I'd like us to build a six-axis arc welding robot arm for our catalogue. The buyers are small fabrication shops and welding schools that weld brackets and frames in short runs, with one person looking after the cell. We expect to sell about 200 a year. It's a middle-priced product: cost matters, but a robot that stops for repairs will hurt us more.

It has to carry 6 kg at the tool face, with the load's centre up to 100 mm beyond it, and reach 1,454 mm from the waist axis to the wrist centre. I want at least 140°/s on the three main axes, 250°/s on the wrist axes and 300° of waist swing. The wire tip should repeat within ±0.1 mm. Keep the whole thing under 220 kg without wire. It runs from single-phase 220 V with 4.7 kW of motors, at 0 to 45 °C, and the arm itself must be IP54. If the control fails, an overrun at the waist mustn't wreck any of the big, costly parts. The arm must also stay put when power goes off.

It bolts to our risers with four M16 on a 300 mm square. The tool face is the usual one: Ø62 spigot, eight M4 on Ø56. It must take a 350 A air-cooled torch at 60 % duty, fed by a ready-made Ø20 cable with Ø22 end plugs, and carry its own 15 kg wire spool, Ø270 by 100 wide. The torch cable mustn't snag on fixtures, and the customer must be able to change it without opening the drives. No welding current may find its way through the arm. The control cabinet and power source are separate jobs.

---

**What the brief loads**

The worst static case is the arm stretched out level. With estimated link masses of 20.5, 26, 12.5 and 2.5 kg and the 6 kg load, the shoulder holds 9.81 × (20.5 × 0.30 + 26 × 0.66 + 12.5 × 1.09 + 2.5 × 1.29 + 6 × 1.49) ≈ 480 N m. The elbow holds about 130 N m. At J5 the load alone gives 6 × 9.81 × 0.192 = 11.3 N m.

**1. Reach from four lengths**

J2 stands 160 mm ahead of the waist. The upper arm is 630 long, and the forearm axis runs 195 above J3 and 635 out to the wrist. Stretched, that is 160 + 630 + √(195² + 635²) = 1,454 mm. The forearm must then stand 73° from square, inside J3's ±80°.

**2. The torch cable goes through the forearm**

A cable slung outside would catch on fixtures and wind round the wrist. So it runs along the J4 axis, through an open fork and out through the tool flange. This decides most of the front half:

- J4 needs a hollow reducer. Its Ø29 bore holds an acetal sleeve of Ø24 inside, which passes the Ø22 plugs.
- A motor in line with J4 would block the bore. It sits alongside and drives by a 30:40 belt.
- Motors placed directly on the J5 axis would make the fork about 450 mm wide (2 × (95 + 130)). They lie inside the forearm instead and drive by belts in the cheeks, so the fork is 228 wide over its covers.
- A bought swivel at the torch takes the twist of J4 and J6.

**3. Feeder on the elbow, spool on the waist**

A feeder on the floor would have to push wire across every joint. Behind the elbow it needs only 770 mm of torch cable, and its weight partly balances the forearm. The 15 kg spool there would add 15 × 9.81 × 0.66 = 97 N m and take the shoulder to about 580 of its 590 N m. It rides on the turntable, and a conduit leads the wire up.

**4. Drives, axis by axis**

| Axis | Needs | Motor and reduction | Rated / peak, N m |
|---|---|---|---|
| J1 | about 80 kg m² to swing (estimate) | 1.5 kW, 97.6:1 | 490 / 1,225 |
| J2 | 480 N m | 1.5 kW, 102:1 | 590 / 1,500 |
| J3 | 130 N m | 1 kW, 108:1 | 245 / 612 |
| J4 | 11.3 N m plus the wrist | 400 W, 66.7:1 | 51 / 127 |
| J5 | 11.3 N m plus the wrist | 150 W, 50:1 | 18 / 44 |
| J6 | 3 N m with the load 50 mm off axis | 150 W, 78:1 | 15 / 30 |

J1 to J3 use cycloidal reducers whose own bearings carry the links. J4 to J6 use strain wave units. Every motor has a brake. J1 reaches speed in about 80 × 3.05 / 1,225 = 0.2 s.

**5. Iron below, aluminium above**

Base and turntable are cast iron: no joint has to lift them. Upper arm, elbow, forearm and wrist frame are A356. In iron, the upper arm alone would add some 20 kg and 60 N m at J2.

Twelve M10 on Ø96 carry J2's peak: 1,500 / 0.048 = 31 kN of friction needed, against 12 × 45 × 0.15 = 81 kN. Steel rings 4 mm thick spread the heads' pressure over the aluminium. Spigots centre the links. At each of J1 to J4, a dowel in a radial slot only clocks the link.

**6. Turning the flange round an open bore**

J6's reducer sits in the right cheek. A 32-tooth wheel, a 20-tooth idler and a 50-tooth face gear carry its motion round the corner. These gears come after the reducer, so their play reaches the torch. They are cut from steel sold at 450 HB, so no quench distorts them. An eccentric idler pin with 0.4 mm of throw closes the first mesh, and a chosen shim closes the second. The expected 6 minutes of arc at worst, at a wire tip 66 mm off axis, is ±0.06 mm.

J6's motor must also follow J5. With J5 at its full 294°/s, J6 still has (36,000 − 294 × 50) / 78.1 = 273°/s.

**7. An overrun bends a cheap pin**

A soft S355 pin, Ø24, hangs under the turntable 130 mm from the axis and meets a block on the base. At peak torque the force is 1,225 / 0.13 = 9.4 kN. It acts 39.5 mm below the seat, which gives about 280 MPa against a yield of 345, so the pin stays straight. A full-speed overrun should bend it, and it is then replaced. J2 and J3 meet urethane buffers 2° beyond their ranges.

**8. Cables that turn with the joints**

The arm harness lies in a loose coil in the base and rises through a lined tube, 880 mm from clip to clip, then loops across J2 and J3. The wrist harness goes round the J4 shaft like a clock spring, 575 mm long. Clips hold both on each side of the moving stretches, except at the J4 shaft's head, where a grommet does.

The welding hose stays outside, because its Ø24 bundle doesn't fit beside the Ø17 harness in the waist tube's Ø35 liner. Two clips on the feeder deck, two on the upper arm and one on a turntable stay hold it. From there it needs a free bight of 3 m beside the riser.

The wire is live back to the spool. Its guide, hub and cover are therefore plastic or ceramic, and the feeder's live studs pass the steel walls in nylon bushes.

**Making 200 a year**

- Main castings: sand cast and milled. Die-casting tools wouldn't pay. Walls are drafted and the seats carry machining stock.
- Brackets, plates and feeder walls: laser-cut, bent where needed.
- Deep motor and cable covers: injection moulded in ABS, drafted, with 3 mm walls.
- Forearm and spool covers: vacuum formed, because they are large and simple.
- Throat that guides the torch cable: printed in nylon, as it joins a tube, a trough and wings.
- Shafts, sleeves and pulleys: turned. Waist gears: hobbed and case-hardened. Wrist gears: turned, with their teeth milled last.
- Bought: motors, reducers, bearings, seals, belts, feed drive, collision sensor, swivel and torch.

**Assembly and service**

1. Fit the J1 reducer to the turntable, lower both onto the base and bolt from below. Add cable tube and motor.
2. Fit the J2 drive, then the upper arm.
3. Build the elbow with J3 and J4 on the bench, and bolt it on.
4. Lay the wrist harness round the J4 shaft, fit the forearm and its motors, then the arm harness.
5. Set the wrist into the fork and fit its reducers. Set the idler pin, then shim the face gear.
6. Fit belts, covers, feeder, spool and torch. Set each axis on its zero gauge.

To change the torch cable, unplug its signal tail at the feeder and the sensor's lead at the swivel, release the end plug at the feeder, unscrew the swivel from the sensor, release the plug there and draw the cable out. The encoder batteries sit behind their own hatch.

**Check against the brief**

- Load: met statically, 480 of 590 N m at J2 and about 12 of 18 at J5, on estimated masses.
- Reach: met, 1,454 mm.
- Speed: met, 160°/s at the slowest main axis (140 needed) and 273°/s at the slowest wrist case (250 needed).
- Waist swing: met, 340° against 300°.
- Repeatability of ±0.1 mm: to be tested. J6's gears may use over half of it, so the other axes' shares must be added up first.
- Mass: met on an estimate of 174 kg, against 220.
- Supply: met, 220 V and 4.7 kW of motors.
- IP54 and 0 to 45 °C: to be tested. Covers and panel need a bead of sealant.
- Overrun without broken castings: to be tested, once block, turntable and J1 reducer are checked at the force that bends the pin.
- Holding with power off: brakes on all six axes, with 10 × 102 = 1,020 N m against 480 at J2 and 0.48 × 50 = 24 against 12 at J5; to be tested.
- Riser, tool face and spool: met, by four Ø18 holes on 300 mm, Ø62 with eight M4 on Ø56, and a 20 kg hub under a Ø292 cover.
- Torch at 60 % duty: not shown. Torch, cable and swivel are bought for 350 A; their makers must state the duty.
- Torch cable changed without opening the drives: met, the Ø22 plugs pass Ø24 at the narrowest.
- Torch cable that doesn't snag: to be tested, as it is exposed in the fork and bows when J5 bends. Work out how far it stands out.
- Welding current kept out of the arm: insulated throughout; to be tested.
- Volume: the processes suit 200 a year. Price: not costed.
- Few stops for repair: not shown. Reducer and belt life, and motor heat at 45 °C, need a sum over a welding cycle.

Weak spots still open: at the end of J5's travel the torch cable bends to an inner radius of about 37 mm, so it is a wear part. Its maker must allow that radius or J5's travel must shrink, and the buyer has yet to say how often it may be changed. The welding hose's loop over the elbow bends and twists as J3 swings 80° each way, and needs a life test.

design.py (build123d, millimetres) builds the pieces and their assembly, and ends with product, the parts list, where each made piece names the folder of its shop programs. Its other words: bodies: what moves as one, the first standing still; joins: how the copies of a body hold; joints: a tree, each at 0 in the pose drawn; couples: gears, screws, belts and cables; cables: drawn only; order: each copy with the way it comes from, and how far; show: about six seconds of the product at work; stands: false if it is held, hung or bolted down; mounted: what a wall, door or bench holds; carries: the load of its use; yearly: how many are made in a year; spec: the ratings, loads, sizes and flows of such a product; drives: what moves each axis; tools: tool points with their payload; harnesses: wires and cables with their ends, holds and runs, cut to length; tolerances: datums, sizes and fits that matter, by piece. Part 1 of 5:

FILE: design.py
"""Six-axis hollow-wrist arc welding robot: 6 kg payload, 1,454 mm reach."""

import math
from bisect import bisect
from functools import cache
from itertools import accumulate
from typing import NamedTuple

from build123d import *


class Cut(NamedTuple):
    """A milled face, pocket or bore: an outline on a plane, from the height top to the height floor."""
    plane: Plane
    shape: list
    top: float
    floor: float
    lead: float = 0  # lead-in chamfer of a round seat


class Holes(NamedTuple):
    """Like holes, from the height mouth to the height end: drill, spot, ream, tap (blind) or thread (through)."""
    plane: Plane
    points: list
    d: float
    mouth: float
    end: float
    kind: str = "drill"


class Dowel(NamedTuple):
    """A link's dowel is pressed into the hole and slips into the radial slot: it clocks the link, and leaves the centring to the spigot."""
    hole: Holes
    slot: Cut


class Sheet(NamedTuple):
    """A sheet piece. A flange is (start, end, [(angle, straight), ...]) on an edge of the flat face."""
    t: float
    shape: list
    cutouts: list = []
    flanges: list = []
    holes: list = []
    r: float = 0


class Servo(NamedTuple):
    frame: float
    length: float
    flange: float
    pilot: float
    pilot_high: float
    circle: float
    screw: int
    shaft: float
    shaft_long: float
    key: float
    end_screw: int  # 0: none
    plugs: tuple  # power and brake, encoder
    block: tuple  # carries the sockets: from and to x, its height, and its length from the motor's end
    mouths: list  # of the sockets: x, and distance from the motor's end
    facing: tuple


class Cycloid(NamedTuple):
    output: float
    case: float
    flange: float
    flange_from: float
    seat: float
    length: float
    case_circle: float
    case_screw: int
    bolts: list
    bolt: int
    sleeve: float
    dowel_at: float
    face_ring: tuple  # the O-ring between output and link: bore, cord


class Pulley(NamedTuple):
    teeth: int
    wide: float
    bore: float
    hub: float
    length: float


# An outline is a list of circles (u, v, radius) that a string wraps anticlockwise; a hollow corner has a negative radius.
def disc(d, u=0, v=0):
    return [(u, v, d / 2)]


def rect(u0, u1, v0, v1, r):
    return [(u0 + r, v0 + r, r), (u1 - r, v0 + r, r), (u1 - r, v1 - r, r), (u0 + r, v1 - r, r)]


def slot(d, u, v, travel):
    return [(u - travel, v, d / 2), (u + travel, v, d / 2)]


def grown(shape, by):
    return [(u, v, r + by) for u, v, r in shape]


def rounded(*corners):
    """The outline of a polygon (u, v, corner radius), given anticlockwise."""
    shape = []
    for before, here, after in zip(corners[-1:] + corners, corners, corners[1:] + corners[:1]):
        p = Vector(here[:2])
        a, b = (Vector(before[:2]) - p).normalized(), (Vector(after[:2]) - p).normalized()
        sine = b.cross(a).Z
        centre = p + (a + b) * here[2] / abs(sine)
        shape.append((centre.X, centre.Y, math.copysign(here[2], sine)))
    return shape


def polar(radius, angle, u=0, v=0):
    return u + radius * math.cos(math.radians(angle)), v + radius * math.sin(math.radians(angle))


def ring(count, d, phase=0, u=0, v=0):
    return [polar(d / 2, phase + 360 * k / count, u, v) for k in range(count)]


def grid(us, vs):
    return [(u, v) for u in us for v in vs]


def tight(d):
    """The hole for a pressed m6 dowel pin."""
    return round(0.998 * d, 2)


def dowel_seats(plane, radius, face, way):
    """The steel flange with the hole lies on that side of the face, and the link with the slot on the other."""
    d, length = PINS["Link dowel"]
    ends = [(0, side * DOWEL_SLIP - radius, (d + DOWEL_PLAY) / 2) for side in (-1, 1)]
    return Dowel(Holes(plane, [(0, -radius)], tight(d), face, face + way * (length - DOWEL_OUT), "ream"), Cut(plane, ends, face, face - way * (DOWEL_OUT + 1)))


def ring_recess(plane, o_ring, face, way):
    """The recess for an O-ring (bore, cord) in a face."""
    bore, cord = o_ring
    return Cut(plane, disc(bore + 2 * cord), face, face + way * SQUEEZED * cord)


def zero_slot(plane, angle, start, end, top, floor, wide=8):
    """A radial slot on one side of a joint: at the axis's zero a gauge key slides into it and its mate."""
    return Cut(plane, [(*polar(r, angle), wide / 2) for r in (start, end)], top, floor)


def buffer_tap(frame, x, lug_face, radius):
    """The seat of a stop buffer on a drafted lug; frame is where the upper arm stands when its own lug's face meets the buffer."""
    side = math.copysign(1, lug_face)
    seat = frame * Pos(x, lug_face + side * BUFFER_LONG, radius) * Rot(0, 0, -side * DRAFT) * FRONT.location
    return Holes(Plane(seat), [(0, 0)], 8, 0, -side * (BUFFER_STUD + 2), "tap")


# ---------------------------------------------------------------- Sizes

SHOULDER_AHEAD, SHOULDER_HIGH = 160, 400
ARM_LONG, ELBOW_UP, FOREARM_LONG, FLANGE_OUT = 630, 195, 635, 92
LEAN, PITCH, BEND = 22, 28, 62  # upper arm from upright, forearm below level, flange axis from the forearm
J2_BACK, J2_FORWARD, J3_SWING, OVERTRAVEL = 42, 155, 80, 2  # ranges from upright and from square; the buffers stand beyond them
J4_SWING, J6_SWING = 150, 220

# Link frames: x to the right, -y forward. The elbow and forearm share one, on the J4 axis above J3.
FLOOR = Location()
ARM = Pos(0, -SHOULDER_AHEAD, SHOULDER_HIGH) * Rot(LEAN, 0, 0)
ELBOW = ARM * Pos(0, 0, ARM_LONG) * Rot(PITCH - LEAN, 0, 0) * Pos(0, 0, ELBOW_UP)
WRIST = ELBOW * Pos(0, -FOREARM_LONG, 0) * Rot(BEND, 0, 0)

# Sketch planes in those frames. Heights run up on PLAN, to the right on SIDE and forward on FRONT.
PLAN, SIDE, FRONT = Plane.XY, Plane.YZ, Plane.XZ
DRUM = SIDE.shift_origin((0, -SHOULDER_AHEAD, SHOULDER_HIGH))
ARM_TOP = SIDE.shift_origin((0, 0, ARM_LONG))
KNUCKLE = SIDE.shift_origin((0, 0, -ELBOW_UP))
FORK_TIP = SIDE.shift_origin((0, -FOREARM_LONG, 0))

# Shop standards
THREAD_PITCH = {3: 0.5, 4: 0.7, 5: 0.8, 6: 1, 8: 1.25, 10: 1.5, 12: 1.75, 16: 2}
CLEAR = {3: 3.4, 4: 4.5, 5: 5.5, 6: 6.6, 8: 9, 10: 11, 12: 13.5}
CAP_HEAD = {3: (5.5, 2.5), 4: (7, 3), 5: (8.5, 4), 6: (10, 5), 8: (13, 6), 10: (16, 8), 12: (18, 10), 16: (24, 14)}  # across, key
FIT, LARGE_FIT, PRESS, LEAD, STOCK, DRAFT = 0.03, 0.08, 0.02, 0.6, 2.5, 1.2
SHELL, SHELL_GAP, MOULD_DRAFT, SHUT_OFF, CAP_DRAFT = 3, 0.4, 1, 3, 5  # moulded covers
SHELL_ROOT = SHELL / 2  # the radius where a boss, rib or tab meets a wall
BELT_PITCH, BELT_CORD, BELT_BACK, GROOVE, GROOVE_DEEP, PULLEY_RIM = 5, 0.57, 1.7, 3.3, 2.2, 1.5  # HTD 5M
TENSION = 2  # a belt motor slides this far each way

# Bought drives
# Each reducer is drawn as its envelope with even bolt rings; its seat and holes are to be checked against the supplier's drawing
SERVO_130 = Servo(130, 176, 12, 110, 6, 145, 8, 22, 55, 6, 6, ("Mega-Fit 2x3", "Micro-Fit 2x4"), (-22, 22, 16, 24, 41), [(-10, 41), (12, 41)], (0, 0, 1))
SERVO_80 = Servo(80, 150, 8, 70, 3, 90, 6, 19, 35, 6, 6, ("M23 6", "M12 8"), (-12, 12, 32, 18, 72), [(26, 57), (26, 28)], (1, 0, 0))
SERVO_60 = Servo(60, 128, 7, 50, 3, 70, 5, 14, 30, 5, 5, ("M17 6", "M12 8"), (11, 20, 24, 1, 44), [(1, 33), (1, 10)], (-1, 0, 0))
SERVO_40 = Servo(40, 130, 5, 30, 2.5, 46, 4, 8, 25, 3, 0, ("Micro-Fit 2x3", "Micro-Fit 2x4"), (-10, 10, 13, 0, 34), [(-10, 25), (-10, 9)], (-1, 0, 0))
ENCODER_CAP = 0.12
FLAT_SOCKETS = {"Mega-Fit 2x3": (18.8, 13.4, 11.2), "Micro-Fit 2x3": (10.3, 7.3, 6.2), "Micro-Fit 2x4": (13.3, 7.3, 6.2)}  # under covers: wide, high, deep
ROUND_SOCKETS = {"M23 6": 23, "M17 6": 17, "M12 8": 12}  # IP67, in the open
RV60 = Cycloid(122, 150, 183, 28, 50, 70, 168, 8, ring(12, 96, 15), 10, 40, 34, (52, 2))
RV25 = Cycloid(94, 110, 133, 22, 40, 62, 122, 5, ring(9, 72, 10), 8, 32, 24, (34, 2))
CASE_BOLTS, CASE_PHASE = 16, 11.25
RATIO = {"J1": 32.54, "J2": 102.17, "J3": 107.66, "J4": 50, "J5": 50, "J6": 50}
BUFFER_D, BUFFER_LONG, BUFFER_STUD, STOP_SLEEVE, STOP_SLEEVE_BORE, STOP_SLEEVE_LONG = 30, 20, 10, 26, 17.6, 19
SQUEEZED, SEAL_WASHER, CLINCH_HOLE, EDGE_BREAK = 0.8, 1, 5.4, 0.3
DOWEL_OUT, DOWEL_SLIP, DOWEL_PLAY = 7, 0.5, 0.02  # a link's dowel: how far it stands out, and its room each way along its slot and across it
PINS = {"J4 stop pin": (6, 12), "Wheel dowel": (12, 24), "Tool dowel": (4, 10), "Link dowel": (6, 16)}
PIN_HOLE = {name: tight(d) for name, (d, _) in PINS.items()}
POST_LONG, CLIP_WALL, CLIP_WIDE, CLIP_TAB = 60, 2, 14, 2
TRUNK_D, ARM_BUNDLE_D, BRANCH_D, WRIST_BUNDLE_D, HOSE_D = 17, 14, 10, 9, 24
GREASE_WAY, SLIDE_TAPE = 6, 0.5

# Base
FOOT, FOOT_THICK, FOOT_PITCH, JACK_PITCH = 340, 20, 300, 260
BARREL_D, BARREL_TOP = 330, 218
BASE_BACK, BOX_HALF, BOX_HIGH = 240, 114, 140  # connector box
DECK_UNDER, J1_FOOT, J1_SEAT, J1_TOP = 124, 148, 198, 216
J1_CARRIER, J1_CASE, J1_FLANGE, J1_FLANGE_THICK = 160, 193, 222, 20
TUBE_D, TUBE_BORE, TUBE_FLANGE, TUBE_CIRCLE = 50, 42, 5, 66
BASE_SOLE = Cut(PLAN, rect(-178, 178, -171, BASE_BACK + 6, 1), -6, 0)
BASE_UNDER = Cut(PLAN, disc(196), DECK_UNDER - STOCK, DECK_UNDER)
BASE_BOSS = Cut(PLAN, disc(200), J1_FOOT + 4 + STOCK, J1_FOOT + 4)
BASE_SEAT = Cut(PLAN, disc(J1_CARRIER), BASE_BOSS.floor, J1_FOOT, LEAD)
TUBE_RING, CARRIER_RING, MOTOR_RING = (52, 2), (104, 3), (104, 3)  # O-rings in faces: bore, cord
TUBE_RECESS, CARRIER_RECESS = ring_recess(PLAN, TUBE_RING, DECK_UNDER, 1), ring_recess(PLAN, CARRIER_RING, J1_FOOT, -1)
BASE_BORE = Cut(PLAN, disc(TUBE_D), TUBE_RECESS.floor, J1_FOOT + 1, LEAD)
BASE_PORT = Cut(FRONT, rect(-130, 130, -20, 160, 10), -BASE_BACK - 7, -BASE_BACK)
FOOT_HOLES = Holes(PLAN, grid((-FOOT_PITCH / 2, FOOT_PITCH / 2), (-FOOT_PITCH / 2, FOOT_PITCH / 2)), 18, FOOT_THICK, 0)  # M16 anchors
FOOT_SPOTS = Holes(PLAN, FOOT_HOLES.points, 27, FOOT_THICK + 2, FOOT_THICK, "spot")
JACK_HOLES = Holes(PLAN, grid((-FOOT_PITCH / 2, FOOT_PITCH / 2), (-JACK_PITCH / 2, JACK_PITCH / 2)), 10, FOOT_THICK + 2, 0, "thread")
J1_CARRIER_HOLES = Holes(PLAN, ring(9, 128, 30), CLEAR[10], DECK_UNDER, J1_FOOT)
TUBE_TAPS = Holes(PLAN, ring(4, TUBE_CIRCLE, 45), 4, DECK_UNDER, DECK_UNDER + 10, "tap")
TUBE_HOLES = Holes(PLAN, TUBE_TAPS.points, CLEAR[4], DECK_UNDER - TUBE_FLANGE, DECK_UNDER)
LINER_BORE, LINER_FLANGE, LINER_TRUMPET = 35, 8, 7  # an acetal liner keeps the trunk off the tube and its screws
LINER_TAPS = TUBE_HOLES._replace(points=ring(2, TUBE_CIRCLE), d=4, kind="thread")
LINER_WINDOWS = Holes(PLAN, TUBE_TAPS.points, 8, TUBE_HOLES.mouth - LINER_FLANGE, TUBE_HOLES.mouth)  # for the heads of the tube's screws, which clamp steel only
LINER_SPOTS = LINER_WINDOWS._replace(points=LINER_TAPS.points, end=TUBE_HOLES.mouth - 3.5, kind="spot")
LINER_HOLES = Holes(PLAN, LINER_TAPS.points, CLEAR[4], LINER_SPOTS.end, TUBE_HOLES.mouth)
# J1's grease goes in by a gallery under the carrier, rises through the reducer and comes out on top of the turntable
GALLERY_AT, GALLERY_HIGH, GALLERY_END, J1_WAYS_AT = 10, 135, 44, 46
GALLERY_TAP = Holes(Plane((0, 0, GALLERY_HIGH), (0, 0, 1), (*polar(1, GALLERY_AT), 0)), [(0, 0)], 16, BARREL_D / 2 + 1.7, 150, "tap")
GALLERY = GALLERY_TAP._replace(d=13, end=GALLERY_END, kind="drill")
GALLERY_MOUTH = Holes(PLAN, [polar(GALLERY_END, GALLERY_AT)], 14, CARRIER_RECESS.floor, GALLERY_HIGH - 7, "spot")
GALLERY_RIB = [(*polar(r, GALLERY_AT), 15) for r in (85, 160)]
BASE_POST_TAP = Holes(PLAN, [(-85, 10)], 6, DECK_UNDER, DECK_UNDER + 11, "tap")
GUTTER = 146  # its floor; it runs round the reducer and drains to the outside
DRAIN_HOLES = [Holes(Plane((0, 0, GUTTER + 4.2), (0, 0, 1), (*polar(1, a), 0)), [(0, 0)], 8, BARREL_D / 2 + 1.5, 146) for a in (45, 135)]
BASE_FIXTURE_HOLES = Holes(PLAN, ring(4, 256, 45), 8, GUTTER, GUTTER - 13, "thread")  # plugged after milling
# A plate in a recess of the sole closes the base; the J1 cable coil slides on a plastic mat that lies on it
FLOOR_PLATE_TAPS = Holes(PLAN, ring(4, 344, 45), 4, 6, 14.5, "tap")
FLOOR_PLATE = Sheet(2, [circle for p in FLOOR_PLATE_TAPS.points for circle in disc(325) + disc(20, *p)], [disc(CLEAR[4], *p) for p in FLOOR_PLATE_TAPS.points])
FLOOR_MAT = FLOOR_PLATE._replace(t=1)
FLOOR_RECESS = Cut(PLAN, grown(FLOOR_PLATE.shape, 1), 0, FLOOR_PLATE_TAPS.mouth)
J1_STOP_RADIUS, J1_STOP_TOP, J1_PIN_D, J1_PIN_SEAT, J1_PIN_OUT, J1_NOSE_D, J1_NOSE_LONG = 130, 167, 24, 60, 29, 18, 20
J1_STOP_HALF = [(28, 101, 4), (28, 112, 4), (8.5, 112, 3), (8.5, 147, 3), (28, 147, 4), (28, 160, 2)]
J1_STOP_BLOCK = rounded(*J1_STOP_HALF, *[(-x, y, r) for x, y, r in J1_STOP_HALF[::-1]])
J1_DOWEL = dowel_seats(PLAN, -64, J1_FOOT, 1)
BASE_ZERO = zero_slot(PLAN, 90, 152, 171, BARREL_TOP, BARREL_TOP - 5)
PANEL_TAPS = Holes(FRONT, grid((-104, 104), (22, 70, 118)), 5, -BASE_BACK, -BASE_BACK + 13, "tap")

# Connector panel and battery board
SOCKET_AT = [(-38, 98), (-38, 42)]  # power, encoders
SOCKET_SCREWS = grid((-51.5, 51.5), (-16, 16))  # size 16B bulkhead housing
BOARD_AT, BOARD_WIDE, BOARD_HIGH, BOARD_THICK, BOARD_POST = (60, 70), 68, 100, 1.6, 15
BOARD_HOLES, BOARD_PLUGS = grid((-29.5, 29.5), (-45.5, 45.5)), grid((-20, 0, 20), (-13, -25))
CELLS_AT = (30, 12)  # on the back of the board, behind the hatch
HOLDER_PEGS = [(23.24 * side, y + 6 * side) for y in CELLS_AT for side in (-1, 1)]  # Keystone 2460
PANEL_THICK, EARTH_WASHER = 5, 0.6
SOCKET_TAPS = Holes(PLAN, [(u + a, v + b) for u, v in SOCKET_AT for a, b in SOCKET_SCREWS], 4, 0, PANEL_THICK, "thread")
BOARD_TAPS = Holes(PLAN, [(BOARD_AT[0] + a, BOARD_AT[1] + b) for a, b in BOARD_HOLES], 3, PANEL_THICK, 0, "thread")
EARTH_BAR_AT, EARTH_BAR_HIGH, EARTH_BAR_FOOT, EARTH_WAYS, EARTH_PITCH = (-38, 70), 12, 3, 8, 7
EARTH_TAPS = Holes(PLAN, [(EARTH_BAR_AT[0] + u, EARTH_BAR_AT[1]) for u in (-37, 37)], 5, PANEL_THICK, 0, "thread")
CELL_WINDOW, HATCH_OUTLINE = rect(29, 91, 71, 111, 3), rect(22, 98, 59, 123, 5)
HATCH_TAPS = Holes(PLAN, grid((41, 79), (65, 117)), 4, 0, PANEL_THICK, "thread")
HATCH = Sheet(2, HATCH_OUTLINE, [disc(CLEAR[4], *p) for p in HATCH_TAPS.points])
HATCH_GASKET = Sheet(1, HATCH_OUTLINE, [CELL_WINDOW, *HATCH.cutouts])
PANEL = Sheet(PANEL_THICK, rect(-112, 112, 3, BOX_HIGH - 2, 10),
              [rect(u - 42, u + 42, v - 17, v + 17, 3) for u, v in SOCKET_AT] + [CELL_WINDOW] + [disc(CLEAR[5], *p) for p in PANEL_TAPS.points],
              holes=[SOCKET_TAPS, BOARD_TAPS, EARTH_TAPS, HATCH_TAPS])

# Turntable
DRUM_D, DRUM_LEFT, DRUM_RIGHT, DRUM_SPIGOT, SPIGOT_LONG, CAP_D, CAP_END = 206, -102, 104, 196, 12, 203, 190
PAD_TOP, MOTOR_FACE, J2_OUT = 278, 8, -108
J1_MODULE, J1_WHEEL, J1_PINION, J1_WHEEL_AT, J1_WHEEL_WIDE, J1_WHEEL_BORE, J1_THINNING = 2, 78, 26, 226, 16, 64, 0.08
J1_MOTOR_BACK = J1_MODULE * (J1_WHEEL + J1_PINION) / 2
J1_WHEEL_HOLES = Holes(PLAN, ring(6, 82), CLEAR[5], J1_WHEEL_AT + J1_WHEEL_WIDE, J1_WHEEL_AT)
J1_PINION_HUB, J1_PINION_FROM, J1_PINION_TEETH, J1_PINION_TO = 38, SERVO_130.pilot_high + 1, 34, SERVO_130.shaft_long + 1
J1_BEARING, J1_BEARING_AT, J1_SEAL, J2_SEAL, J3_SEAL = (60, 78, 10), 250, (TUBE_D, 65, 8), (40, 55, 7), (32, 47, 7)
PEDESTAL = [(246, 50, 142, 104, 3), (285, 52, 146, 100, 3.5), (315, 54, 178, 98, 4.5), (345, 57, 205, 97, 5), (392, 63, 220, 96, 5)]  # height, back, front, half width, fullness
PEDESTAL_ROOM = [(272, 64, 131, 86, 3), (315, 66, 163, 86, 4), (350, 70, 188, 84, 4)]
SKIRT_BEAD = [(BARREL_D - 2, 238, 2), (BARREL_D + 3, 241, 2), (BARREL_D + 3, 248.5, 4)]
GUSSET = [(rect(-82, -68, 244, 318, 5), 88), (rect(-80, -70, 245, 254, 4), 134)]  # on the right of the pedestal: outline, and x
PAD_BACK, PAD_HALF = 182, 86
PAD = rect(-62, PAD_BACK, 234, PAD_TOP + 4.5, 8)
UPSTAND, UPSTAND_IN = rect(6, 118, 236, 372, 14), 88  # carries the spool
J2_SEAT = J2_OUT + RV60.seat
# A lug of the upper arm sweeps over the drum, and meets a buffer squarely on a lug at the pedestal's foot or on a buttress behind the drum
J2_STOP_RADIUS, J2_STOP_X, J2_LUG_FACES, BUTTRESS_IN = 123, -87, (-45, 14), -40
J2_ENDS = [ARM * Rot(lean - LEAN, 0, 0) for lean in (J2_FORWARD + OVERTRAVEL, -J2_BACK - OVERTRAVEL)]
J2_BUFFER_TAPS = [buffer_tap(end, J2_STOP_X, face, J2_STOP_RADIUS) for end, face in zip(J2_ENDS, J2_LUG_FACES)]
FOOT_LUG = rounded((0, -20, 4), (48, -20, 4), (40, 20, 4), (0, 20, 4))  # from the buffer's seat: behind it, and outward
BUTTRESS = rounded((0, -30, 3), (28, -48, 3), (47, -66, 3), (30, -6, 12), (5, 20, 3), (0, 20, 3))
TURN_UNDER = Cut(PLAN, disc(310), J1_SEAT - 8, J1_SEAT)
TURN_SEAT = Cut(PLAN, disc(J1_CASE), J1_SEAT, J1_TOP + 5, LEAD)
TURN_BOSS = Cut(PLAN, disc(104), J1_BEARING_AT - STOCK, J1_BEARING_AT)
TURN_BEARING = Cut(PLAN, disc(J1_BEARING[1]), J1_BEARING_AT, J1_BEARING_AT + J1_BEARING[2] + 0.3, LEAD)
TURN_RELIEF = Cut(PLAN, disc(72), TURN_BEARING.floor, TURN_BEARING.floor + 3)
TURN_PADS = [Cut(PLAN, shape, PAD_TOP + 5, PAD_TOP) for shape in (rect(-96, 86, -15, 196, 10), [(0, 0, 34), (76, -29, 10), (76, 10, 10)])]
TURN_SEAL = Cut(PLAN, disc(J1_SEAL[1]), PAD_TOP, PAD_TOP - J1_SEAL[2] - 1, LEAD)
J1_PILOT = Cut(PLAN, disc(SERVO_130.pilot, 0, J1_MOTOR_BACK), PAD_TOP, PAD_TOP - SERVO_130.pilot_high - SQUEEZED * MOTOR_RING[1], LEAD)
DRUM_MOUTH = Cut(DRUM, disc(DRUM_D + 10), DRUM_LEFT - STOCK, DRUM_LEFT)
J2_SEAT_FACE = Cut(DRUM, disc(RV60.flange + 4), DRUM_LEFT, J2_SEAT)
J2_SEAT_BORE = Cut(DRUM, disc(RV60.case), J2_SEAT, J2_SEAT + 25, LEAD)
DRUM_END = Cut(DRUM, disc(DRUM_D + 10), DRUM_RIGHT + SPIGOT_LONG + STOCK, DRUM_RIGHT + SPIGOT_LONG)
DRUM_NECK = Cut(DRUM, disc(DRUM_SPIGOT), DRUM_END.floor, DRUM_RIGHT)
J2_MOTOR_FACE = Cut(DRUM, disc(175), MOTOR_FACE + STOCK, MOTOR_FACE)
J2_PILOT = Cut(DRUM, disc(SERVO_130.pilot), MOTOR_FACE, MOTOR_FACE - SERVO_130.pilot_high - 1, LEAD)
J2_SEAL_BORE = Cut(DRUM, disc(J2_SEAL[1]), J2_PILOT.floor, J2_PILOT.floor - J2_SEAL[2] - 1, LEAD)
UPSTAND_FACE = Cut(SIDE, rect(-8, 132, 322, 386, 10), DRUM_RIGHT + STOCK, DRUM_RIGHT)
J1_CASE_TAPS = Holes(PLAN, ring(8, 208, 22.5), 8, J1_SEAT, J1_SEAT + 14, "tap")
J1_PIN_HOLE = Holes(PLAN, [(0, -J1_STOP_RADIUS)], J1_PIN_D, J1_SEAT, J1_SEAT + J1_PIN_SEAT, "ream")
J1_PIN_BOSS_IN = 100
J1_PIN_BOSS, J1_PIN_SWELL = rect(-30, 30, -170, -J1_PIN_BOSS_IN, 8), disc(120, 0, -93)
J1_RING_AT, PINION_FLOOR = J1_SEAT + 5, 210  # the case's O-ring lies well under the pinion's pocket
J2_REGISTER = Cut(DRUM, disc(51), -19, J2_SEAL_BORE.top)  # bored with the reducer's seat; the motor's side is trued on it
TURN_ZEROS = [zero_slot(PLAN, 90, 161, 171, BARREL_TOP + 2, BARREL_TOP + 8), zero_slot(DRUM, -25, 89, 107, DRUM_LEFT, DRUM_LEFT + 5)]
J1_MOTOR_TAPS = Holes(PLAN, ring(4, SERVO_130.circle, 45, 0, J1_MOTOR_BACK), 8, PAD_TOP, PAD_TOP - 15, "tap")
HOOD_TAPS = Holes(PLAN, grid((-79,), (30, 150)) + grid((79,), (-20, 150)), 4, PAD_TOP, PAD_TOP - 9, "tap")
STAY_TAPS = Holes(PLAN, grid((-56,), (4, 24)), 5, PAD_TOP, PAD_TOP - 11, "tap")
J2_CASE_TAPS = Holes(DRUM, ring(CASE_BOLTS, RV60.case_circle, CASE_PHASE), 8, J2_SEAT, J2_SEAT + 15, "tap")
J2_MOTOR_TAPS = Holes(DRUM, ring(4, SERVO_130.circle, 45), 8, MOTOR_FACE, MOTOR_FACE - 15, "tap")
SPOOL_TAPS = Holes(SIDE, [(28, 352), (98, 352)], 10, DRUM_RIGHT, UPSTAND_IN, "thread")
J2_CAP_TAPS = [Holes(Plane(DRUM.origin, (1, 0, 0), (0, *polar(1, a))), [(DRUM_RIGHT + SPIGOT_LONG / 2, 0)], 4, DRUM_SPIGOT / 2, DRUM_SPIGOT / 2 - 9, "thread") for a in (90, 210, 330)]
J1_GREASE_TAP = Holes(PLAN, grid((-103, 103), (-12,)), 8, 272, 258, "thread")  # outlets
TURN_FIXTURE_HOLES = Holes(PLAN, J1_GREASE_TAP.points, 8, J1_SEAT, 221, "thread")  # plugged after milling
J2_GREASE_TAP = Holes(PLAN.shift_origin((0, -SHOULDER_AHEAD, 0)).offset(SHOULDER_HIGH), [(-25, 0)], 8, DRUM_D / 2, DRUM_D / 2 - 15, "thread")  # outlet
MARK_SEAT = SHOULDER_AHEAD + DRUM_D / 2 - 4  # of the index plate, which the arm's lug passes over when the arm is level
MARK_TAPS = Holes(FRONT, grid((-94, -80), (SHOULDER_HIGH,)), 5, MARK_SEAT, MARK_SEAT - 7, "thread")
INDEX_PLATE = Sheet(2, rect(DRUM_LEFT + 0.5, -72, -9, 9, 2), [disc(CLEAR[5], x, 0) for x, _ in MARK_TAPS.points])
MARK_FLAT = Cut(DRUM, rect(SHOULDER_AHEAD - MARK_SEAT - 21, SHOULDER_AHEAD - MARK_SEAT, -36, 36, 10.2), DRUM_MOUTH.top, -70)
HOOD_HALF, HOOD_TOP = 72, 462
HOOD = rect(-HOOD_HALF, HOOD_HALF, -95, 176, 14)
STAY_THICK, STAY_FACE, TRUNK_HOLD_HIGH, ARM_HOLD = 6, -TRUNK_D / 2 - CLIP_WALL, 322, (-54, 392)  # cable stay
STAY_CLIP_TAPS = Holes(PLAN, [(-TRUNK_D / 2 - 10, TRUNK_HOLD_HIGH - PAD_TOP), (ARM_HOLD[0], ARM_HOLD[1] - ARM_BUNDLE_D / 2 - 10 - PAD_TOP)], 6, 0, STAY_THICK, "thread")
STAY_FOOT_HOLES = Holes(FRONT, [(x, STAY_FACE - y) for x, y in STAY_TAPS.points], CLEAR[5], 0, -STAY_THICK)
STAY = Sheet(STAY_THICK, rounded((-66, 12, 0), (-44, 12, 0), (-44, 30, 3), (-8, 33, 4), (-8, 56, 4), (-44, 106, 4), (-66, 106, 4)),
             flanges=[((-66, 12), (-44, 12), [(-90, 37)])], holes=[STAY_CLIP_TAPS, STAY_FOOT_HOLES], r=STAY_THICK)
# A slit rubber flap closes the harness's way out of the hood, and another its way into the cable cover
HARNESS_SEAL = Sheet(2, rounded((-53, -17, 2), (18, -17, 4), (18, 17, 4), (-43, 17, 2)), [slot(0.4, -29, 0, 24), disc(ARM_BUNDLE_D + 1)])
HOSE_STAY_PLANE = Plane(Pos(0, PAD_BACK, 0) * Rot(0, 0, DRAFT) * Pos(0, STAY_THICK, 0) * FRONT.location)  # holds the welding hose out beyond the foot and the sockets
HOSE_STAY_TAPS = Holes(HOSE_STAY_PLANE, grid((-66, -22), (264,)), 8, STAY_THICK, STAY_THICK + 16, "tap")
HOSE_STAY_KNEE = -210
HOSE_STAY_CLIP_TAP = Holes(SIDE, [(264, -30)], 6, HOSE_STAY_KNEE - 2 * STAY_THICK, HOSE_STAY_KNEE - STAY_THICK, "thread")
HOSE_STAY = Sheet(STAY_THICK, rounded((HOSE_STAY_KNEE, 238, 0), (-8, 238, 6), (-8, 277, 6), (HOSE_STAY_KNEE, 277, 0)), [disc(CLEAR[8], *p) for p in HOSE_STAY_TAPS.points],
                  [((HOSE_STAY_KNEE, 277), (HOSE_STAY_KNEE, 238), [(-90, 37)])], [HOSE_STAY_CLIP_TAP], STAY_THICK)

# Upper arm: along it, outer face, inner face, half depth, fullness
ARM_ROWS = [(-88, -176, -113, 12, 3), (-84, -180, -112, 27, 3.5), (-72, -184, -111, 51, 4), (-48, -189, -110, 74, 5), (0, -199, -110, 88, 6),
            (45, -207, -110, 83, 6), (100, -215, -112, 70, 5), (180, -223, -127, 60, 4), (270, -225, -137, 56, 4), (340, -221, -140, 54, 4),
            (420, -210, -136, 53, 4), (500, -195, -119, 56, 4), (570, -180, -100, 65, 5), (630, -168, -94, 72, 6), (668, -161, -94, 61, 5),
            (690, -156, -95, 40, 4), (699, -152, -96, 21, 3.5), (702, -149, -97, 10, 3)]
ARM_ROOM = [(30, -190, -135, 48, 3.5), (100, -204, -133, 57, 3.5), (180, -213, -138, 50, 3.5), (270, -215, -146, 46, 3.5), (340, -211, -149, 44, 3.5),
            (420, -200, -145, 43, 3.5), (500, -185, -129, 45, 3.5), (560, -171, -116, 44, 3.5), (610, -158, -115, 36, 3.5)]
ARM_RIB = [(90, -124, -114, 26, 6), (130, -128, -113, 26, 6), (180, -135, -122, 25, 6), (270, -144, -132, 24, 6), (340, -147, -135, 23, 6),
           (420, -143, -131, 23, 6), (480, -131, -119, 23, 6), (540, -118, -109, 23, 6)]
J3_OUT, ARM_RECESS, J2_PLATE, J3_PLATE, BOLT_RING = -92, 4, 20, 16, 4
J3_STOP_RADIUS, J3_STOP_X, J3_LUG_FACES = 91, -71, (-18, 18)
J2_WELL, J3_WELL = J2_OUT - J2_PLATE, J3_OUT - J3_PLATE
ARM_FACES = [Cut(SIDE, disc(200), J2_OUT + ARM_RECESS + 6, J2_OUT + ARM_RECESS), Cut(ARM_TOP, disc(142), J3_OUT + ARM_RECESS + 6, J3_OUT + ARM_RECESS)]
ARM_SEATS = [Cut(SIDE, disc(RV60.output), J2_OUT + ARM_RECESS, J2_OUT, LEAD), Cut(ARM_TOP, disc(RV25.output), J3_OUT + ARM_RECESS, J3_OUT, LEAD)]
ARM_WELLS = [Cut(SIDE, disc(118), J2_WELL - STOCK - 1, J2_WELL), Cut(ARM_TOP, disc(90), J3_WELL - STOCK - 1, J3_WELL)]
J2_OUT_HOLES = Holes(SIDE, RV60.bolts, CLEAR[RV60.bolt], J2_WELL, J2_OUT)
J3_OUT_HOLES = Holes(ARM_TOP, RV25.bolts, CLEAR[RV25.bolt], J3_WELL, J3_OUT)
# Steel rings spread the preload of the output bolts over the aluminium
J2_BOLT_RING, J3_BOLT_RING = (Sheet(BOLT_RING, disc(outside), [disc(bore)], holes=[Holes(PLAN, unit.bolts, CLEAR[unit.bolt], BOLT_RING, 0)]) for unit, outside, bore in ((RV60, 117, 76), (RV25, 89, 58)))
J2_DOWEL, J3_DOWEL = dowel_seats(SIDE, RV60.dowel_at, J2_OUT, 1), dowel_seats(ARM_TOP, RV25.dowel_at, J3_OUT, 1)
# The grease of J2 and J3 goes in under the arm's caps, crosses the reducer and comes out on its motor side
ARM_RECESSES = [ring_recess(seat.plane, unit.face_ring, seat.floor, -1) for seat, unit in zip(ARM_SEATS, (RV60, RV25))]
J2_INLET, J3_INLET = (Holes(well.plane, [at], d, well.floor, recess.floor, "thread") for well, recess, at, d in zip(ARM_WELLS, ARM_RECESSES, ((-19, 6), (7, 2)), (8, 6)))
J2_LUG_TIP, J3_LUG_TIP = J2_STOP_X + BUFFER_D / 2, J3_STOP_X + BUFFER_D / 2
ARM_LUG = rounded((-68, -15, 3), (0, -15, 3), (0, 16, 5), (-20, 19, 30), (-68, 52, 3))  # from the middle of its tip: to the right, and away from the joint
ARM_ZEROS = [zero_slot(SIDE, -25, 93, 104, J2_OUT + ARM_RECESS, J2_OUT - 1), zero_slot(ARM_TOP, 270, 92, 113, J3_LUG_TIP, J3_LUG_TIP - 5)]
J2_CLIP, J3_CLIP = ((8, -18), -65), ((-18, -4), 140)  # where the harness is held in each well, and its heading
SHOULDER_CAP_TAPS = Holes(SIDE, [(-24, -12), (16, 24)], 6, J2_WELL, J2_WELL + 11, "tap")
ELBOW_CAP_TAPS = Holes(ARM_TOP, [(14, 17), (20, -10)], 6, J3_WELL, J3_WELL + 10, "tap")
J2_CLIP_TAP = SHOULDER_CAP_TAPS._replace(points=[polar(ARM_BUNDLE_D / 2 + 10, J2_CLIP[1] + 90, *J2_CLIP[0])])
J3_CLIP_TAP = ELBOW_CAP_TAPS._replace(points=[polar(ARM_BUNDLE_D / 2 + 10, J3_CLIP[1] - 90, *J3_CLIP[0])])
ARM_EARTH_TAP = Holes(SIDE, [(2, -6)], 5, J2_WELL, J2_WELL + 11, "tap")
HOSE_SEAT = 62  # two bosses on the arm's back
HOSE_TAPS = Holes(FRONT, [(-172, 250), (-156, 470)], 6, -HOSE_SEAT, -HOSE_SEAT + 10, "tap")
SHOULDER_CAP, SHOULDER_CAP_IN, SHOULDER_CAP_OUT = [(0, -6, 78), (0, 132, 30)], -181, -234
ELBOW_CAP, ELBOW_CAP_IN, ELBOW_CAP_OUT = [(0, -92, 26), (0, 2, 62)], -148, -196
CAP_FLOOR, CAP_WASHER = 4, 1.6
# A rubber funnel fills the notch of each cap. It closes on the harness at the clip, where that lies still, and lets it swing in its mouth
BOOT_FLARE, BOOT_POINT, BOOT_NECK, BOOT_ROOF, BOOT_FLOOR, BOOT_WALL = 32, -10, 10, -16, 20, 2  # from the middle of the clip
BOOT_REACH = {"shoulder": (55, 53), "elbow": (49, 35)}  # of its right and its left side
BOOT_PLANE = {name: Plane(well.plane.location * Pos(*at, well.floor - POST_LONG - CLIP_WALL - ARM_BUNDLE_D / 2) * Rot(0, 0, heading))
              for name, well, (at, heading) in zip(BOOT_REACH, ARM_WELLS, (J2_CLIP, J3_CLIP))}
BOOT_SEATS = [Cut(plane, [(BOOT_POINT + u, 0, u * math.sin(math.radians(BOOT_FLARE))) for u in (24, 90)], BOOT_FLOOR - 14, BOOT_FLOOR) for plane in BOOT_PLANE.values()]

# Elbow housing; heights on FRONT are distances ahead of J3
NOSE_D, TAIL_D, LIP_D, ELBOW_BACK, ELBOW_STEP, ELBOW_NOSE = 136, 122, 132, 48, 128, 238
TAIL_TOP = 66
TAIL_PADS = [(rect(-124, -56, 30, TAIL_TOP, 4), 40), (rect(-63, -49, 25, TAIL_TOP + 3, 4), 50)]  # the flat tops of tail and lip: outline, half width
DUCT_REAR, DUCT_WALL = 124, 13
DUCT, DUCT_LEFT, DUCT_SPIGOT_LONG, DUCT_COVER_LEFT = rect(-224, -DUCT_REAR, -104, 66, 18), -133, 12, -204
J3_SEAT = J3_OUT + RV25.seat
J3_ENDS = [Pos(KNUCKLE.origin) * Rot(side * (J3_SWING + OVERTRAVEL), 0, 0) for side in (-1, 1)]
J3_BUFFER_TAPS = [buffer_tap(end, J3_STOP_X, face, -J3_STOP_RADIUS) for end, face in zip(J3_ENDS, J3_LUG_FACES)]
KNUCKLE_LUG, KNUCKLE_LUG_END = rounded((0, -20, 4), (24, -16, 6), (44, 66, 4), (25, 66, 4), (0, 34, 4)), J3_STOP_X - 17  # from the buffer's seat: behind it, and inward
KNUCKLE_BOSS = [(0, 0, 73), (0, -86, 12)]
WEB = rounded((-205, -30, 10), (-205, -96, 10), (-50, -236, 20), (58, -215, 20), (58, -88, 8), (-58, -88, 8), (-58, -30, 10))
SHELF, SHELF_TOP, SHELF_ENDS = rect(-4, 72, -104, -78, 6), -82, (-44, 50)  # carries the feeder
J4_FLANGE, J4_CASE, J4_FLANGE_FROM, J4_SEAT, J4_OUT, J4_INPUT, J4_BORE = 110, 90, 53, 68, 100, 38, 29  # size 25 hollow strain wave unit
J4_BEARING, J4_BEARING_AT, J4_SEAL, J4_RING_D, J4_RING_THICK = (85, 110, 13), 217, (85, 100, 8), 134, 7
J4_TUBE, J4_TUBE_BORE, J4_HEAD_FROM, J4_HEAD_TO, J4_SPIGOT, J4_SHAFT_D, J4_SHAFT_FLANGE = 45, 38, 214, 250, 50, 83, 10
J4_SHOULDER, J4_BEARING_SEAT, J4_TRACK = 90, J4_BEARING[0] + PRESS / 2, J4_BEARING[0] - 0.05  # the warmed bearing slips over the seal's track and shrinks on at the shoulder
J4_DOWEL = dowel_seats(PLAN, 35, J4_HEAD_TO, -1)
J4_BOLTS, J4_WIRE_WAY = ring(8, 70, 22.5), (-31, 0)
# The wrist harness lies round the roll shaft like a clock spring; slide tape covers the shaft and the room's wall
COIL_ROOM, COIL_D, SHAFT_TAPE, ROOM_TAPE = 120, 76, (123, 213), (133, 203)
ELBOW_REAR = Cut(FRONT, disc(LIP_D + 3), ELBOW_BACK - 6, ELBOW_BACK)
J4_SEAT_BORE = Cut(FRONT, disc(J4_FLANGE), ELBOW_BACK, J4_SEAT, LEAD)
J4_THROAT = Cut(FRONT, disc(J4_CASE + 2), J4_SEAT, 92)
ELBOW_FRONT = Cut(FRONT, disc(NOSE_D + 10), ELBOW_NOSE + 6, ELBOW_NOSE)
J4_BEARING_BORE = Cut(FRONT, disc(J4_BEARING[1]), ELBOW_NOSE, J4_BEARING_AT, LEAD)
J3_SEAT_FACE = Cut(KNUCKLE, KNUCKLE_BOSS, J3_SEAT - STOCK, J3_SEAT)
J3_FLANGE_ROOM = Cut(KNUCKLE, disc(154), KNUCKLE_LUG_END, J3_SEAT)
J3_SEAT_BORE = Cut(KNUCKLE, disc(RV25.case), J3_SEAT, J3_SEAT + 24, LEAD)
J3_MOTOR_FACE = Cut(KNUCKLE, grown(KNUCKLE_BOSS, 3), MOTOR_FACE + STOCK, MOTOR_FACE)
J3_PILOT = Cut(KNUCKLE, disc(SERVO_80.pilot), MOTOR_FACE, MOTOR_FACE - SERVO_80.pilot_high - 1, LEAD)
J3_SEAL_BORE = Cut(KNUCKLE, disc(J3_SEAL[1]), J3_PILOT.floor, J3_PILOT.floor - J3_SEAL[2] - 1, LEAD)
J3_REGISTER = Cut(KNUCKLE, disc(43), -14, J3_SEAL_BORE.top)  # bored with the reducer's seat; the motor's side is trued on it
ELBOW_ZEROS = [zero_slot(KNUCKLE, 270, 92, 103, J3_SEAT, J3_SEAT + 5), zero_slot(FRONT, 270, 62, 71, ELBOW_NOSE, ELBOW_NOSE - 5, 5)]
J4_RING_GAP = zero_slot(PLAN, 270, 63, 72, ELBOW_NOSE + J4_RING_THICK, ELBOW_NOSE - 0.5)  # lets the gauge key by
DUCT_END = Cut(SIDE, grown(DUCT, 2), DUCT_LEFT - DUCT_SPIGOT_LONG - STOCK, DUCT_LEFT - DUCT_SPIGOT_LONG)
DUCT_NECK = Cut(SIDE, grown(DUCT, -6), DUCT_END.floor, DUCT_LEFT)
SHELF_FACE = Cut(PLAN, rect(-60, 64, -16, 84, 10), SHELF_TOP + 5, SHELF_TOP)
J4_CASE_TAPS = Holes(FRONT, ring(12, 102), 4, J4_SEAT, J4_SEAT + 12, "tap")
J4_RING_TAPS = Holes(FRONT, ring(6, 123), 4, ELBOW_NOSE, ELBOW_NOSE - 11, "tap")
WING_TAPS = Holes(FRONT, ring(6, 121, 48), 4, ELBOW_BACK, ELBOW_BACK + 10, "tap")
J3_CASE_TAPS = Holes(KNUCKLE, ring(CASE_BOLTS, RV25.case_circle, CASE_PHASE), 5, J3_SEAT, J3_SEAT + 14, "tap")
J3_MOTOR_TAPS = Holes(KNUCKLE, ring(4, SERVO_80.circle, 45), 6, MOTOR_FACE, MOTOR_FACE - 14, "tap")
J3_GREASE_TAP = Holes(KNUCKLE, [(0, -49)], 6, MOTOR_FACE, MOTOR_FACE - 22, "thread")  # outlet
SHELF_TAPS = Holes(PLAN, grid((-30, 36), (14, 56)), 8, SHELF_TOP, SHELF_TOP - 23, "thread")
DUCT_HOLD, WRIST_HOLD_UP, WRIST_PLUGS_UP = (-167, -76), 12, -34  # the wrist harness plugs in between two clips
DUCT_CLIP_TAPS = Holes(SIDE, [(DUCT_HOLD[0] + d / 2 + 10, z) for d, z in ((ARM_BUNDLE_D, DUCT_HOLD[1]), (WRIST_BUNDLE_D, WRIST_HOLD_UP))], 6, DUCT_END.floor, DUCT_END.floor + 11, "tap")
DUCT_POST = 20
COIL_CLIP_SPOT = Holes(FRONT, [(-108, 30)], 13, 125, 128, "spot")  # a third clip, on the duct's rear wall, leads it into the J4 coil
COIL_CLIP_HOLE = Holes(FRONT, COIL_CLIP_SPOT.points, CLEAR[6], COIL_CLIP_SPOT.end, DUCT_REAR + DUCT_WALL)
DUCT_TAPS = [Holes(FRONT, grid((DUCT_LEFT - 6,), (-55, 42)), 4, mouth, end, "thread") for mouth, end in ((218, 209), (130, 139))]
DUCT_RIGHT, OUTLET_D, OUTLET_AT, GROMMET_LONG = 6, 36, (-160, -87), 7
OUTLET = Cut(SIDE, disc(OUTLET_D, *OUTLET_AT), DUCT_RIGHT, -20)  # the J3 and J4 leads leave the duct here, plugs and all
J4_OUT_HOLES = Holes(PLAN, J4_BOLTS, CLEAR[5], J4_OUT + J4_SHAFT_FLANGE, J4_OUT)
J4_HEAD_TAPS = Holes(PLAN, J4_BOLTS, 6, J4_HEAD_TO, J4_HEAD_TO - 14, "tap")
J4_KEY_WAYS = Holes(PLAN, J4_BOLTS, 5, J4_HEAD_TO, J4_HEAD_FROM)  # a hex key passes here to the rear flange
J4_WIRE_HOLE = Holes(PLAN, [J4_WIRE_WAY], 16, J4_HEAD_TO, J4_HEAD_FROM)  # the wrist motors' plugs pass one after the other
J4_STOP_AT = J4_OUT + J4_SHAFT_FLANGE / 2  # a pin in the shaft meets a screw in the housing
J4_PIN_HOLE = Holes(FRONT, [(0, J4_STOP_AT)], PIN_HOLE["J4 stop pin"], J4_SHAFT_D / 2, 33.5, "ream")
J4_STOP_TAP = Holes(PLAN, [(0, -J4_STOP_AT)], 8, TAIL_TOP, 46, "thread")
J4_RING_SPOTS = Holes(PLAN, J4_RING_TAPS.points, 8, ELBOW_NOSE + J4_RING_THICK, ELBOW_NOSE + 3, "spot")
J4_RING_HOLES = Holes(PLAN, J4_RING_TAPS.points, CLEAR[4], J4_RING_SPOTS.end, ELBOW_NOSE)

# J4 belt housing
J4_BELT, J4_BELT_WIDE, J4_BELT_AT = 400, 12, 17
J4_SMALL, J4_LARGE = Pulley(30, 14, SERVO_60.shaft, 26, 27), Pulley(40, 14, J4_INPUT, 58, 18.5)
J4_MOTOR_AT = polar(112.2, -12)
WING = [(0, 0, 44), (84, -52, 16), (144, -56, 16), (144, 10, 16)]
WING_PLATE = disc(LIP_D) + WING[2:]
WING_FLOOR, WING_BACK, WING_LID = 40, 8, 3
WING_ROOM = Cut(FRONT, grown(WING, -8), WING_BACK, WING_FLOOR)
WING_EYE = Cut(FRONT, disc(66), WING_FLOOR, ELBOW_BACK + 1)
WING_PILOT = Cut(FRONT, slot(SERVO_60.pilot + 0.2, *J4_MOTOR_AT, TENSION), WING_FLOOR, ELBOW_BACK + 1)
J4_MOTOR_POINTS = ring(4, SERVO_60.circle, 45, *J4_MOTOR_AT)
WING_SLOTS = [Cut(FRONT, slot(6.2, *p, TENSION), ELBOW_BACK, WING_FLOOR - 1) for p in J4_MOTOR_POINTS]
WING_HOLES = Holes(FRONT, WING_TAPS.points, CLEAR[4], ELBOW_BACK, WING_FLOOR)
LID_TAPS = Holes(FRONT, [polar(40, 110), polar(40, 180), polar(40, 250), polar(12, -45, 144, -56), polar(12, 45, 144, 10)], 4, WING_BACK, WING_BACK + 9, "tap")
JACK_HOLE = Holes(SIDE, [(3 - WING_FLOOR, J4_MOTOR_AT[1])], CLEAR[4], 160, 151)
J4_COVER_TAPS = Holes(FRONT, [(155.5, -44), (155.5, 0), (128, 24), (92, 28.5)], 4, ELBOW_BACK, ELBOW_BACK - 9, "tap")
J4_COVER, J4_COVER_END = rect(73, 147, -59, 13, 10), 184
J4_COVER_TABS = [rect(140, 160.5, -52, 8, 4), rounded((84, 6, 2), (136, 6, 2), (136, 27.5, 4), (84, 34, 4))]
NUT_PLATE_TAPS = Holes(PLAN, ring(4, SERVO_60.circle, 45), 5, 6, 0, "thread")
NUT_PLATE_JACK = Holes(SIDE, [(0, 3)], 4, 31, 20, "tap")

NUT_PLATE = Sheet(6, rect(-31, 31, -31, 31, 4), [disc(30)], holes=[NUT_PLATE_TAPS, NUT_PLATE_JACK])
SLEEVE_D, SLEEVE_BORE, SLEEVE_FLANGE = J4_BORE - 2, 24, 5
SLEEVE_TAPS = Holes(PLAN, ring(3, 50, 30), 3, 0, WING_LID, "thread")
SLEEVE_HOLES = Holes(PLAN, SLEEVE_TAPS.points, CLEAR[3], -SLEEVE_FLANGE, 0)
LID = Sheet(WING_LID, WING, [disc(SLEEVE_D + 0.4)], holes=[SLEEVE_TAPS, Holes(PLAN, LID_TAPS.points, CLEAR[4], 0, WING_LID)])

# Forearm
FORK_HALF, CROWN, NECK_D, NECK_FACE, ROOT_WALL = 95, 5, 126, 247, 274
FORK = [(-FOREARM_LONG, 0, 50), (-280, -44, 18), (-280, 55, 18), (-405, -47, 120), (-515, 257, -200)]
WINDOW_BACK, WINDOW_HALF, GAP_FROM, GAP_HALF, BELLY_BACK, DECK_LOW = 470, 49, 535, 61, 335, 54
FORK_RIM, BELT_FLOOR, DRIVE_SEAT = 10, 74, 72
COVER_HIGH, COVER_WALL = 19, 2.7
WRIST_PULLEY, WRIST_BELT_WIDE, WRIST_BELT_AT, WRIST_MOTOR_UP = Pulley(20, 10, 8, 20, 18), 9, 90, 40
WRIST_BELTS = {-1: 750, 1: 600}  # J5 on the left, J6 on the right
WRIST_MOTOR_Y = {side: math.sqrt(((belt - BELT_PITCH * WRIST_PULLEY.teeth) / 2) ** 2 - WRIST_MOTOR_UP ** 2) - FOREARM_LONG for side, belt in WRIST_BELTS.items()}
WRIST_OUT, WAVE_OUTPUT, WAVE_CASE, WAVE_FLANGE, WAVE_FLANGE_THICK = 57, 43, 62, 79, 10  # size 17 strain wave units
WAVE_BOLTS, WAVE_CASE_BOLTS = ring(6, 27), ring(8, 71, 22.5)
SLIDE_SCREWS = [(-29, 8), (29, 8), (0, -43)]
SLIDE = Sheet(4, rect(-36, 36, -50, 20.5, 6), [disc(SERVO_40.pilot + 0.3)] + [slot(CLEAR[4], *p, TENSION) for p in SLIDE_SCREWS],
              holes=[Holes(PLAN, ring(4, SERVO_40.circle, 45), 4, 0, 4, "thread")])
PULLEY_TAP = Holes(SIDE, [(0, 14.8)], 3, WRIST_PULLEY.hub / 2, 4, "thread")  # the key drives; a set screw on it holds the pulley in line
FORK_NECK = Cut(FRONT, disc(NECK_D + 10), NECK_FACE - 6, NECK_FACE)
FORK_SEAT = Cut(FRONT, disc(J4_BEARING[0]), NECK_FACE, J4_HEAD_TO, LEAD)
FORK_EYE = Cut(FRONT, disc(56), J4_HEAD_TO, ROOT_WALL + 3)
FORK_BACK_FACE = Cut(FRONT, disc(84), ROOT_WALL + 4, ROOT_WALL)
FORK_HOLES = Holes(FRONT, J4_BOLTS, CLEAR[6], J4_HEAD_TO, ROOT_WALL + 2)
FORK_WIRE_WAY = Cut(FRONT, [(-20, 0, 8), (*J4_WIRE_WAY, 8)], J4_HEAD_TO, ROOT_WALL + 3)
FORK_DOWEL_SLOT = J4_DOWEL.slot._replace(plane=FRONT)
FORK_ZERO = zero_slot(FRONT, 270, 62, 67, NECK_FACE, NECK_FACE + 5, 5)
CHEEK_ZERO = Holes(FORK_TIP, [(-45, 0)], 5, -FORK_HALF, -GAP_HALF, "ream")  # under the left cover; at J5's zero a gauge pin passes on into the wrist
COVER_SCREWS = [(-282, 68), (-451, 61.2), (-628, 45.4), (-628, -45.2), (-451, -51.2), (-282, -56.9)]
THROAT_SCREW, THROAT_BORE, THROAT_GAP, THROAT_WING, THROAT_FLOOR, THROAT_LAP = (-458, 34), 31, 0.7, 2, -51, 12


def cheek_cuts(side):
    """The milled faces of the left (-1) or right (1) cheek."""
    y = WRIST_MOTOR_Y[side]
    return {"cover face": Cut(SIDE, grown(FORK, 6), side * (FORK_HALF + STOCK), side * FORK_HALF),
            "reducer seat": Cut(FORK_TIP, disc(WAVE_FLANGE + 1.5), side * FORK_HALF, side * DRIVE_SEAT),
            "reducer bore": Cut(FORK_TIP, disc(WAVE_CASE), side * DRIVE_SEAT, side * (GAP_HALF - 1), LEAD),
            "motor plate seat": Cut(SIDE, rect(y - 39, y + 39, -13, 61.5, 6.5), side * (BELT_FLOOR + 4), side * DRIVE_SEAT),
            "motor window": Cut(SIDE, rect(y - 23, y + 23, 5, 61.5, 6.5), side * DRIVE_SEAT, side * 60)}


def cheek_holes(side):
    y = WRIST_MOTOR_Y[side]
    return {"reducer": Holes(FORK_TIP, WAVE_CASE_BOLTS, 4, side * DRIVE_SEAT, side * GAP_HALF, "thread"),
            "motor plate": Holes(SIDE, [(y + u, WRIST_MOTOR_UP + v) for u, v in SLIDE_SCREWS], 4, side * DRIVE_SEAT, side * 63, "thread"),
            "cover": Holes(SIDE, COVER_SCREWS, 4, side * FORK_HALF, side * (FORK_HALF - 10), "tap"),
            "throat": Holes(SIDE, [THROAT_SCREW], CLEAR[4], side * (WINDOW_HALF + 8), side * WINDOW_HALF)}


# Wrist; heights on FRONT are distances from J5 toward the flange
RING_D, RING_TOP, RING_FACE, EAR_IN, EAR_OUT = 120, 43, 77, 26, 59
EAR = [(0, 0, 45), (-56, 22, 8), (-56, -22, 8)]
J6_MODULE, J6_WHEEL, J6_IDLER, J6_CROWN = 1.5, 32, 20, 50
# The three gears are cut from steel that is sold hard, so that no quench moves their teeth. With the wrist in the fork, the idler's eccentric pin closes the first
# mesh to J6_PLAY at its tightest, and then a chosen shim under the crown gear the second. Run-out opens each to 0.03: 2 to 6 minutes of arc at the flange in all.
J6_THINNING, J6_PLAY, IDLER_THROW, CROWN_SHIM = 0.03, 0.01, 0.4, 0.3
IDLER_AT = round(J6_MODULE * (J6_WHEEL + J6_IDLER) / 2 - (J6_THINNING - J6_PLAY / 2) / math.tan(math.radians(20)), 2)
CROWN_PITCH_AT = IDLER_AT + J6_MODULE * J6_IDLER / 2
CROWN_IN, CROWN_OUT, CROWN_WEB, CROWN_TUBE, WHEEL_BORE = 73, 83, 57, 50, PIN_HOLE["Wheel dowel"]
TEETH_FROM, TEETH_TO, IDLER_HUB, IDLER_BEARING, IDLER_BORE = 34, 44, 20, (8, 12, 12), 12 - 0.015  # 12 N6 for the drawn cup
SPUR_TO = TEETH_FROM + 8.5  # as wide as the cutter reaches
IDLER_TIP, IDLER_JOURNAL, IDLER_HEAD = 6 - 0.01, 8 - 0.005, 10 - 0.01  # g6, h6 under the needles, g6
J6_BEARING, J6_SEAL, J6_TOP_SEAL, J5_BEARING, J5_BEARING_AT = (70, 100, 13), (78, 88, 4), (CROWN_TUBE, 58, 4), (40, 52, 7), 50
J6_BEARING_AT, WHEEL_SEAT = RING_FACE - J6_BEARING[2], J5_BEARING[0] + PRESS / 2
RING_RIM = RING_FACE - 0.2  # the bearing stands proud, so that the retainer clamps it; flange sealant fills the gap
FLANGE_SPIGOT, FLANGE_BORE, FLANGE_SHOULDER = 62, 44, FLANGE_OUT - 6  # hollow tool flange: 62 h7, eight M4 on 56, pin 4 H7
EAR_FACES = [Cut(SIDE, rect(-92, 58, -58, 58, 12), side * (EAR_OUT + STOCK), side * EAR_OUT) for side in (-1, 1)]
EAR_SEAT = Cut(SIDE, disc(WAVE_OUTPUT), -EAR_OUT, -WRIST_OUT, LEAD)
EAR_BORE = Cut(SIDE, disc(J5_BEARING[1]), EAR_OUT, TEETH_FROM - 1, LEAD)
END_CAP, END_CAP_THICK = 42, 4  # it passes the idler's teeth
END_CAP_SEAT = Cut(SIDE, disc(END_CAP), EAR_BORE.floor, EAR_IN + 2.5, 0.4)
EAR_EYE = Cut(SIDE, disc(38), END_CAP_SEAT.floor, EAR_IN - 1)
EAR_WELL = Cut(SIDE, disc(37), -EAR_IN, -32)  # the ring of screw heads lies just under the left ear's face
EAR_HOLES = Holes(SIDE, WAVE_BOLTS, CLEAR[5], -WRIST_OUT, EAR_WELL.floor)
IDLER_HOLES = [Holes(SIDE, [(-IDLER_AT, IDLER_THROW)], round(d), EAR_OUT, end, "ream") for d, end in ((IDLER_TIP, EAR_IN - 1), (IDLER_HEAD, TEETH_TO))]
IDLER_LOCK = Plane((52, -IDLER_AT, IDLER_THROW), (1, 0, 0), (0, *polar(1, -106)))  # a set screw locks the eccentric pin
IDLER_LOCK_WAY, IDLER_LOCK_TAP = Holes(IDLER_LOCK, [(0, 0)], CLEAR[5], 36, 17), Holes(IDLER_LOCK, [(0, 0)], 5, 17, 4, "thread")
J6_PLUG_SPOT, J6_PLUG_WASHER = Holes(FRONT, [(41.5, 0)], 26, -44.5, -41.5, "spot"), 1.5  # the grease plug on the right ear
J6_PLUG_TAP = Holes(FRONT, J6_PLUG_SPOT.points, 10, J6_PLUG_SPOT.end, -25, "thread")
EAR_ZERO = Holes(SIDE, CHEEK_ZERO.points, CHEEK_ZERO.d, -EAR_OUT, 7 - EAR_OUT, "ream")
RING_END = Cut(FRONT, disc(RING_D + 10), RING_FACE + 6, RING_RIM)
J6_BEARING_BORE = Cut(FRONT, disc(J6_BEARING[1]), RING_RIM, J6_BEARING_AT, LEAD)
CROWN_ROOM = Cut(FRONT, disc(90), J6_BEARING_AT, 51)
J6_TOP_SEAL_BORE = Cut(FRONT, disc(J6_TOP_SEAL[1]), CROWN_ROOM.floor, CROWN_ROOM.floor - J6_TOP_SEAL[2] - 0.5, 0.4)
RING_EYE = Cut(FRONT, disc(CROWN_TUBE + 1), J6_TOP_SEAL_BORE.floor, RING_TOP - 2)
SLOT_FROM, SLOT_TO = TEETH_FROM - 1.3, TEETH_TO + 1.3
IDLER_SLOT = Cut(FRONT, [((SLOT_FROM + SLOT_TO) / 2, z, (SLOT_TO - SLOT_FROM) / 2) for z in (-17, 17)], J6_BEARING_AT, 21)
IDLER_PIN_FROM, IDLER_PIN_TO = EAR_IN + 0.5, EAR_OUT - 0.5
IDLER_SOCKET, IDLER_KEY_DEEP = 3.05, 3  # a 3 mm hex key sets the pin from the gap between the ears
IDLER_KEY_HOLE = Holes(PLAN, [(0, 0)], 3.1, IDLER_PIN_FROM, IDLER_PIN_FROM + IDLER_KEY_DEEP + 0.8)
RETAINER_D, RETAINER_THICK = 116, 3
RETAINER_TAPS = Holes(FRONT, ring(8, 109, 22.5), 3, RING_RIM, RING_RIM - 8, "tap")
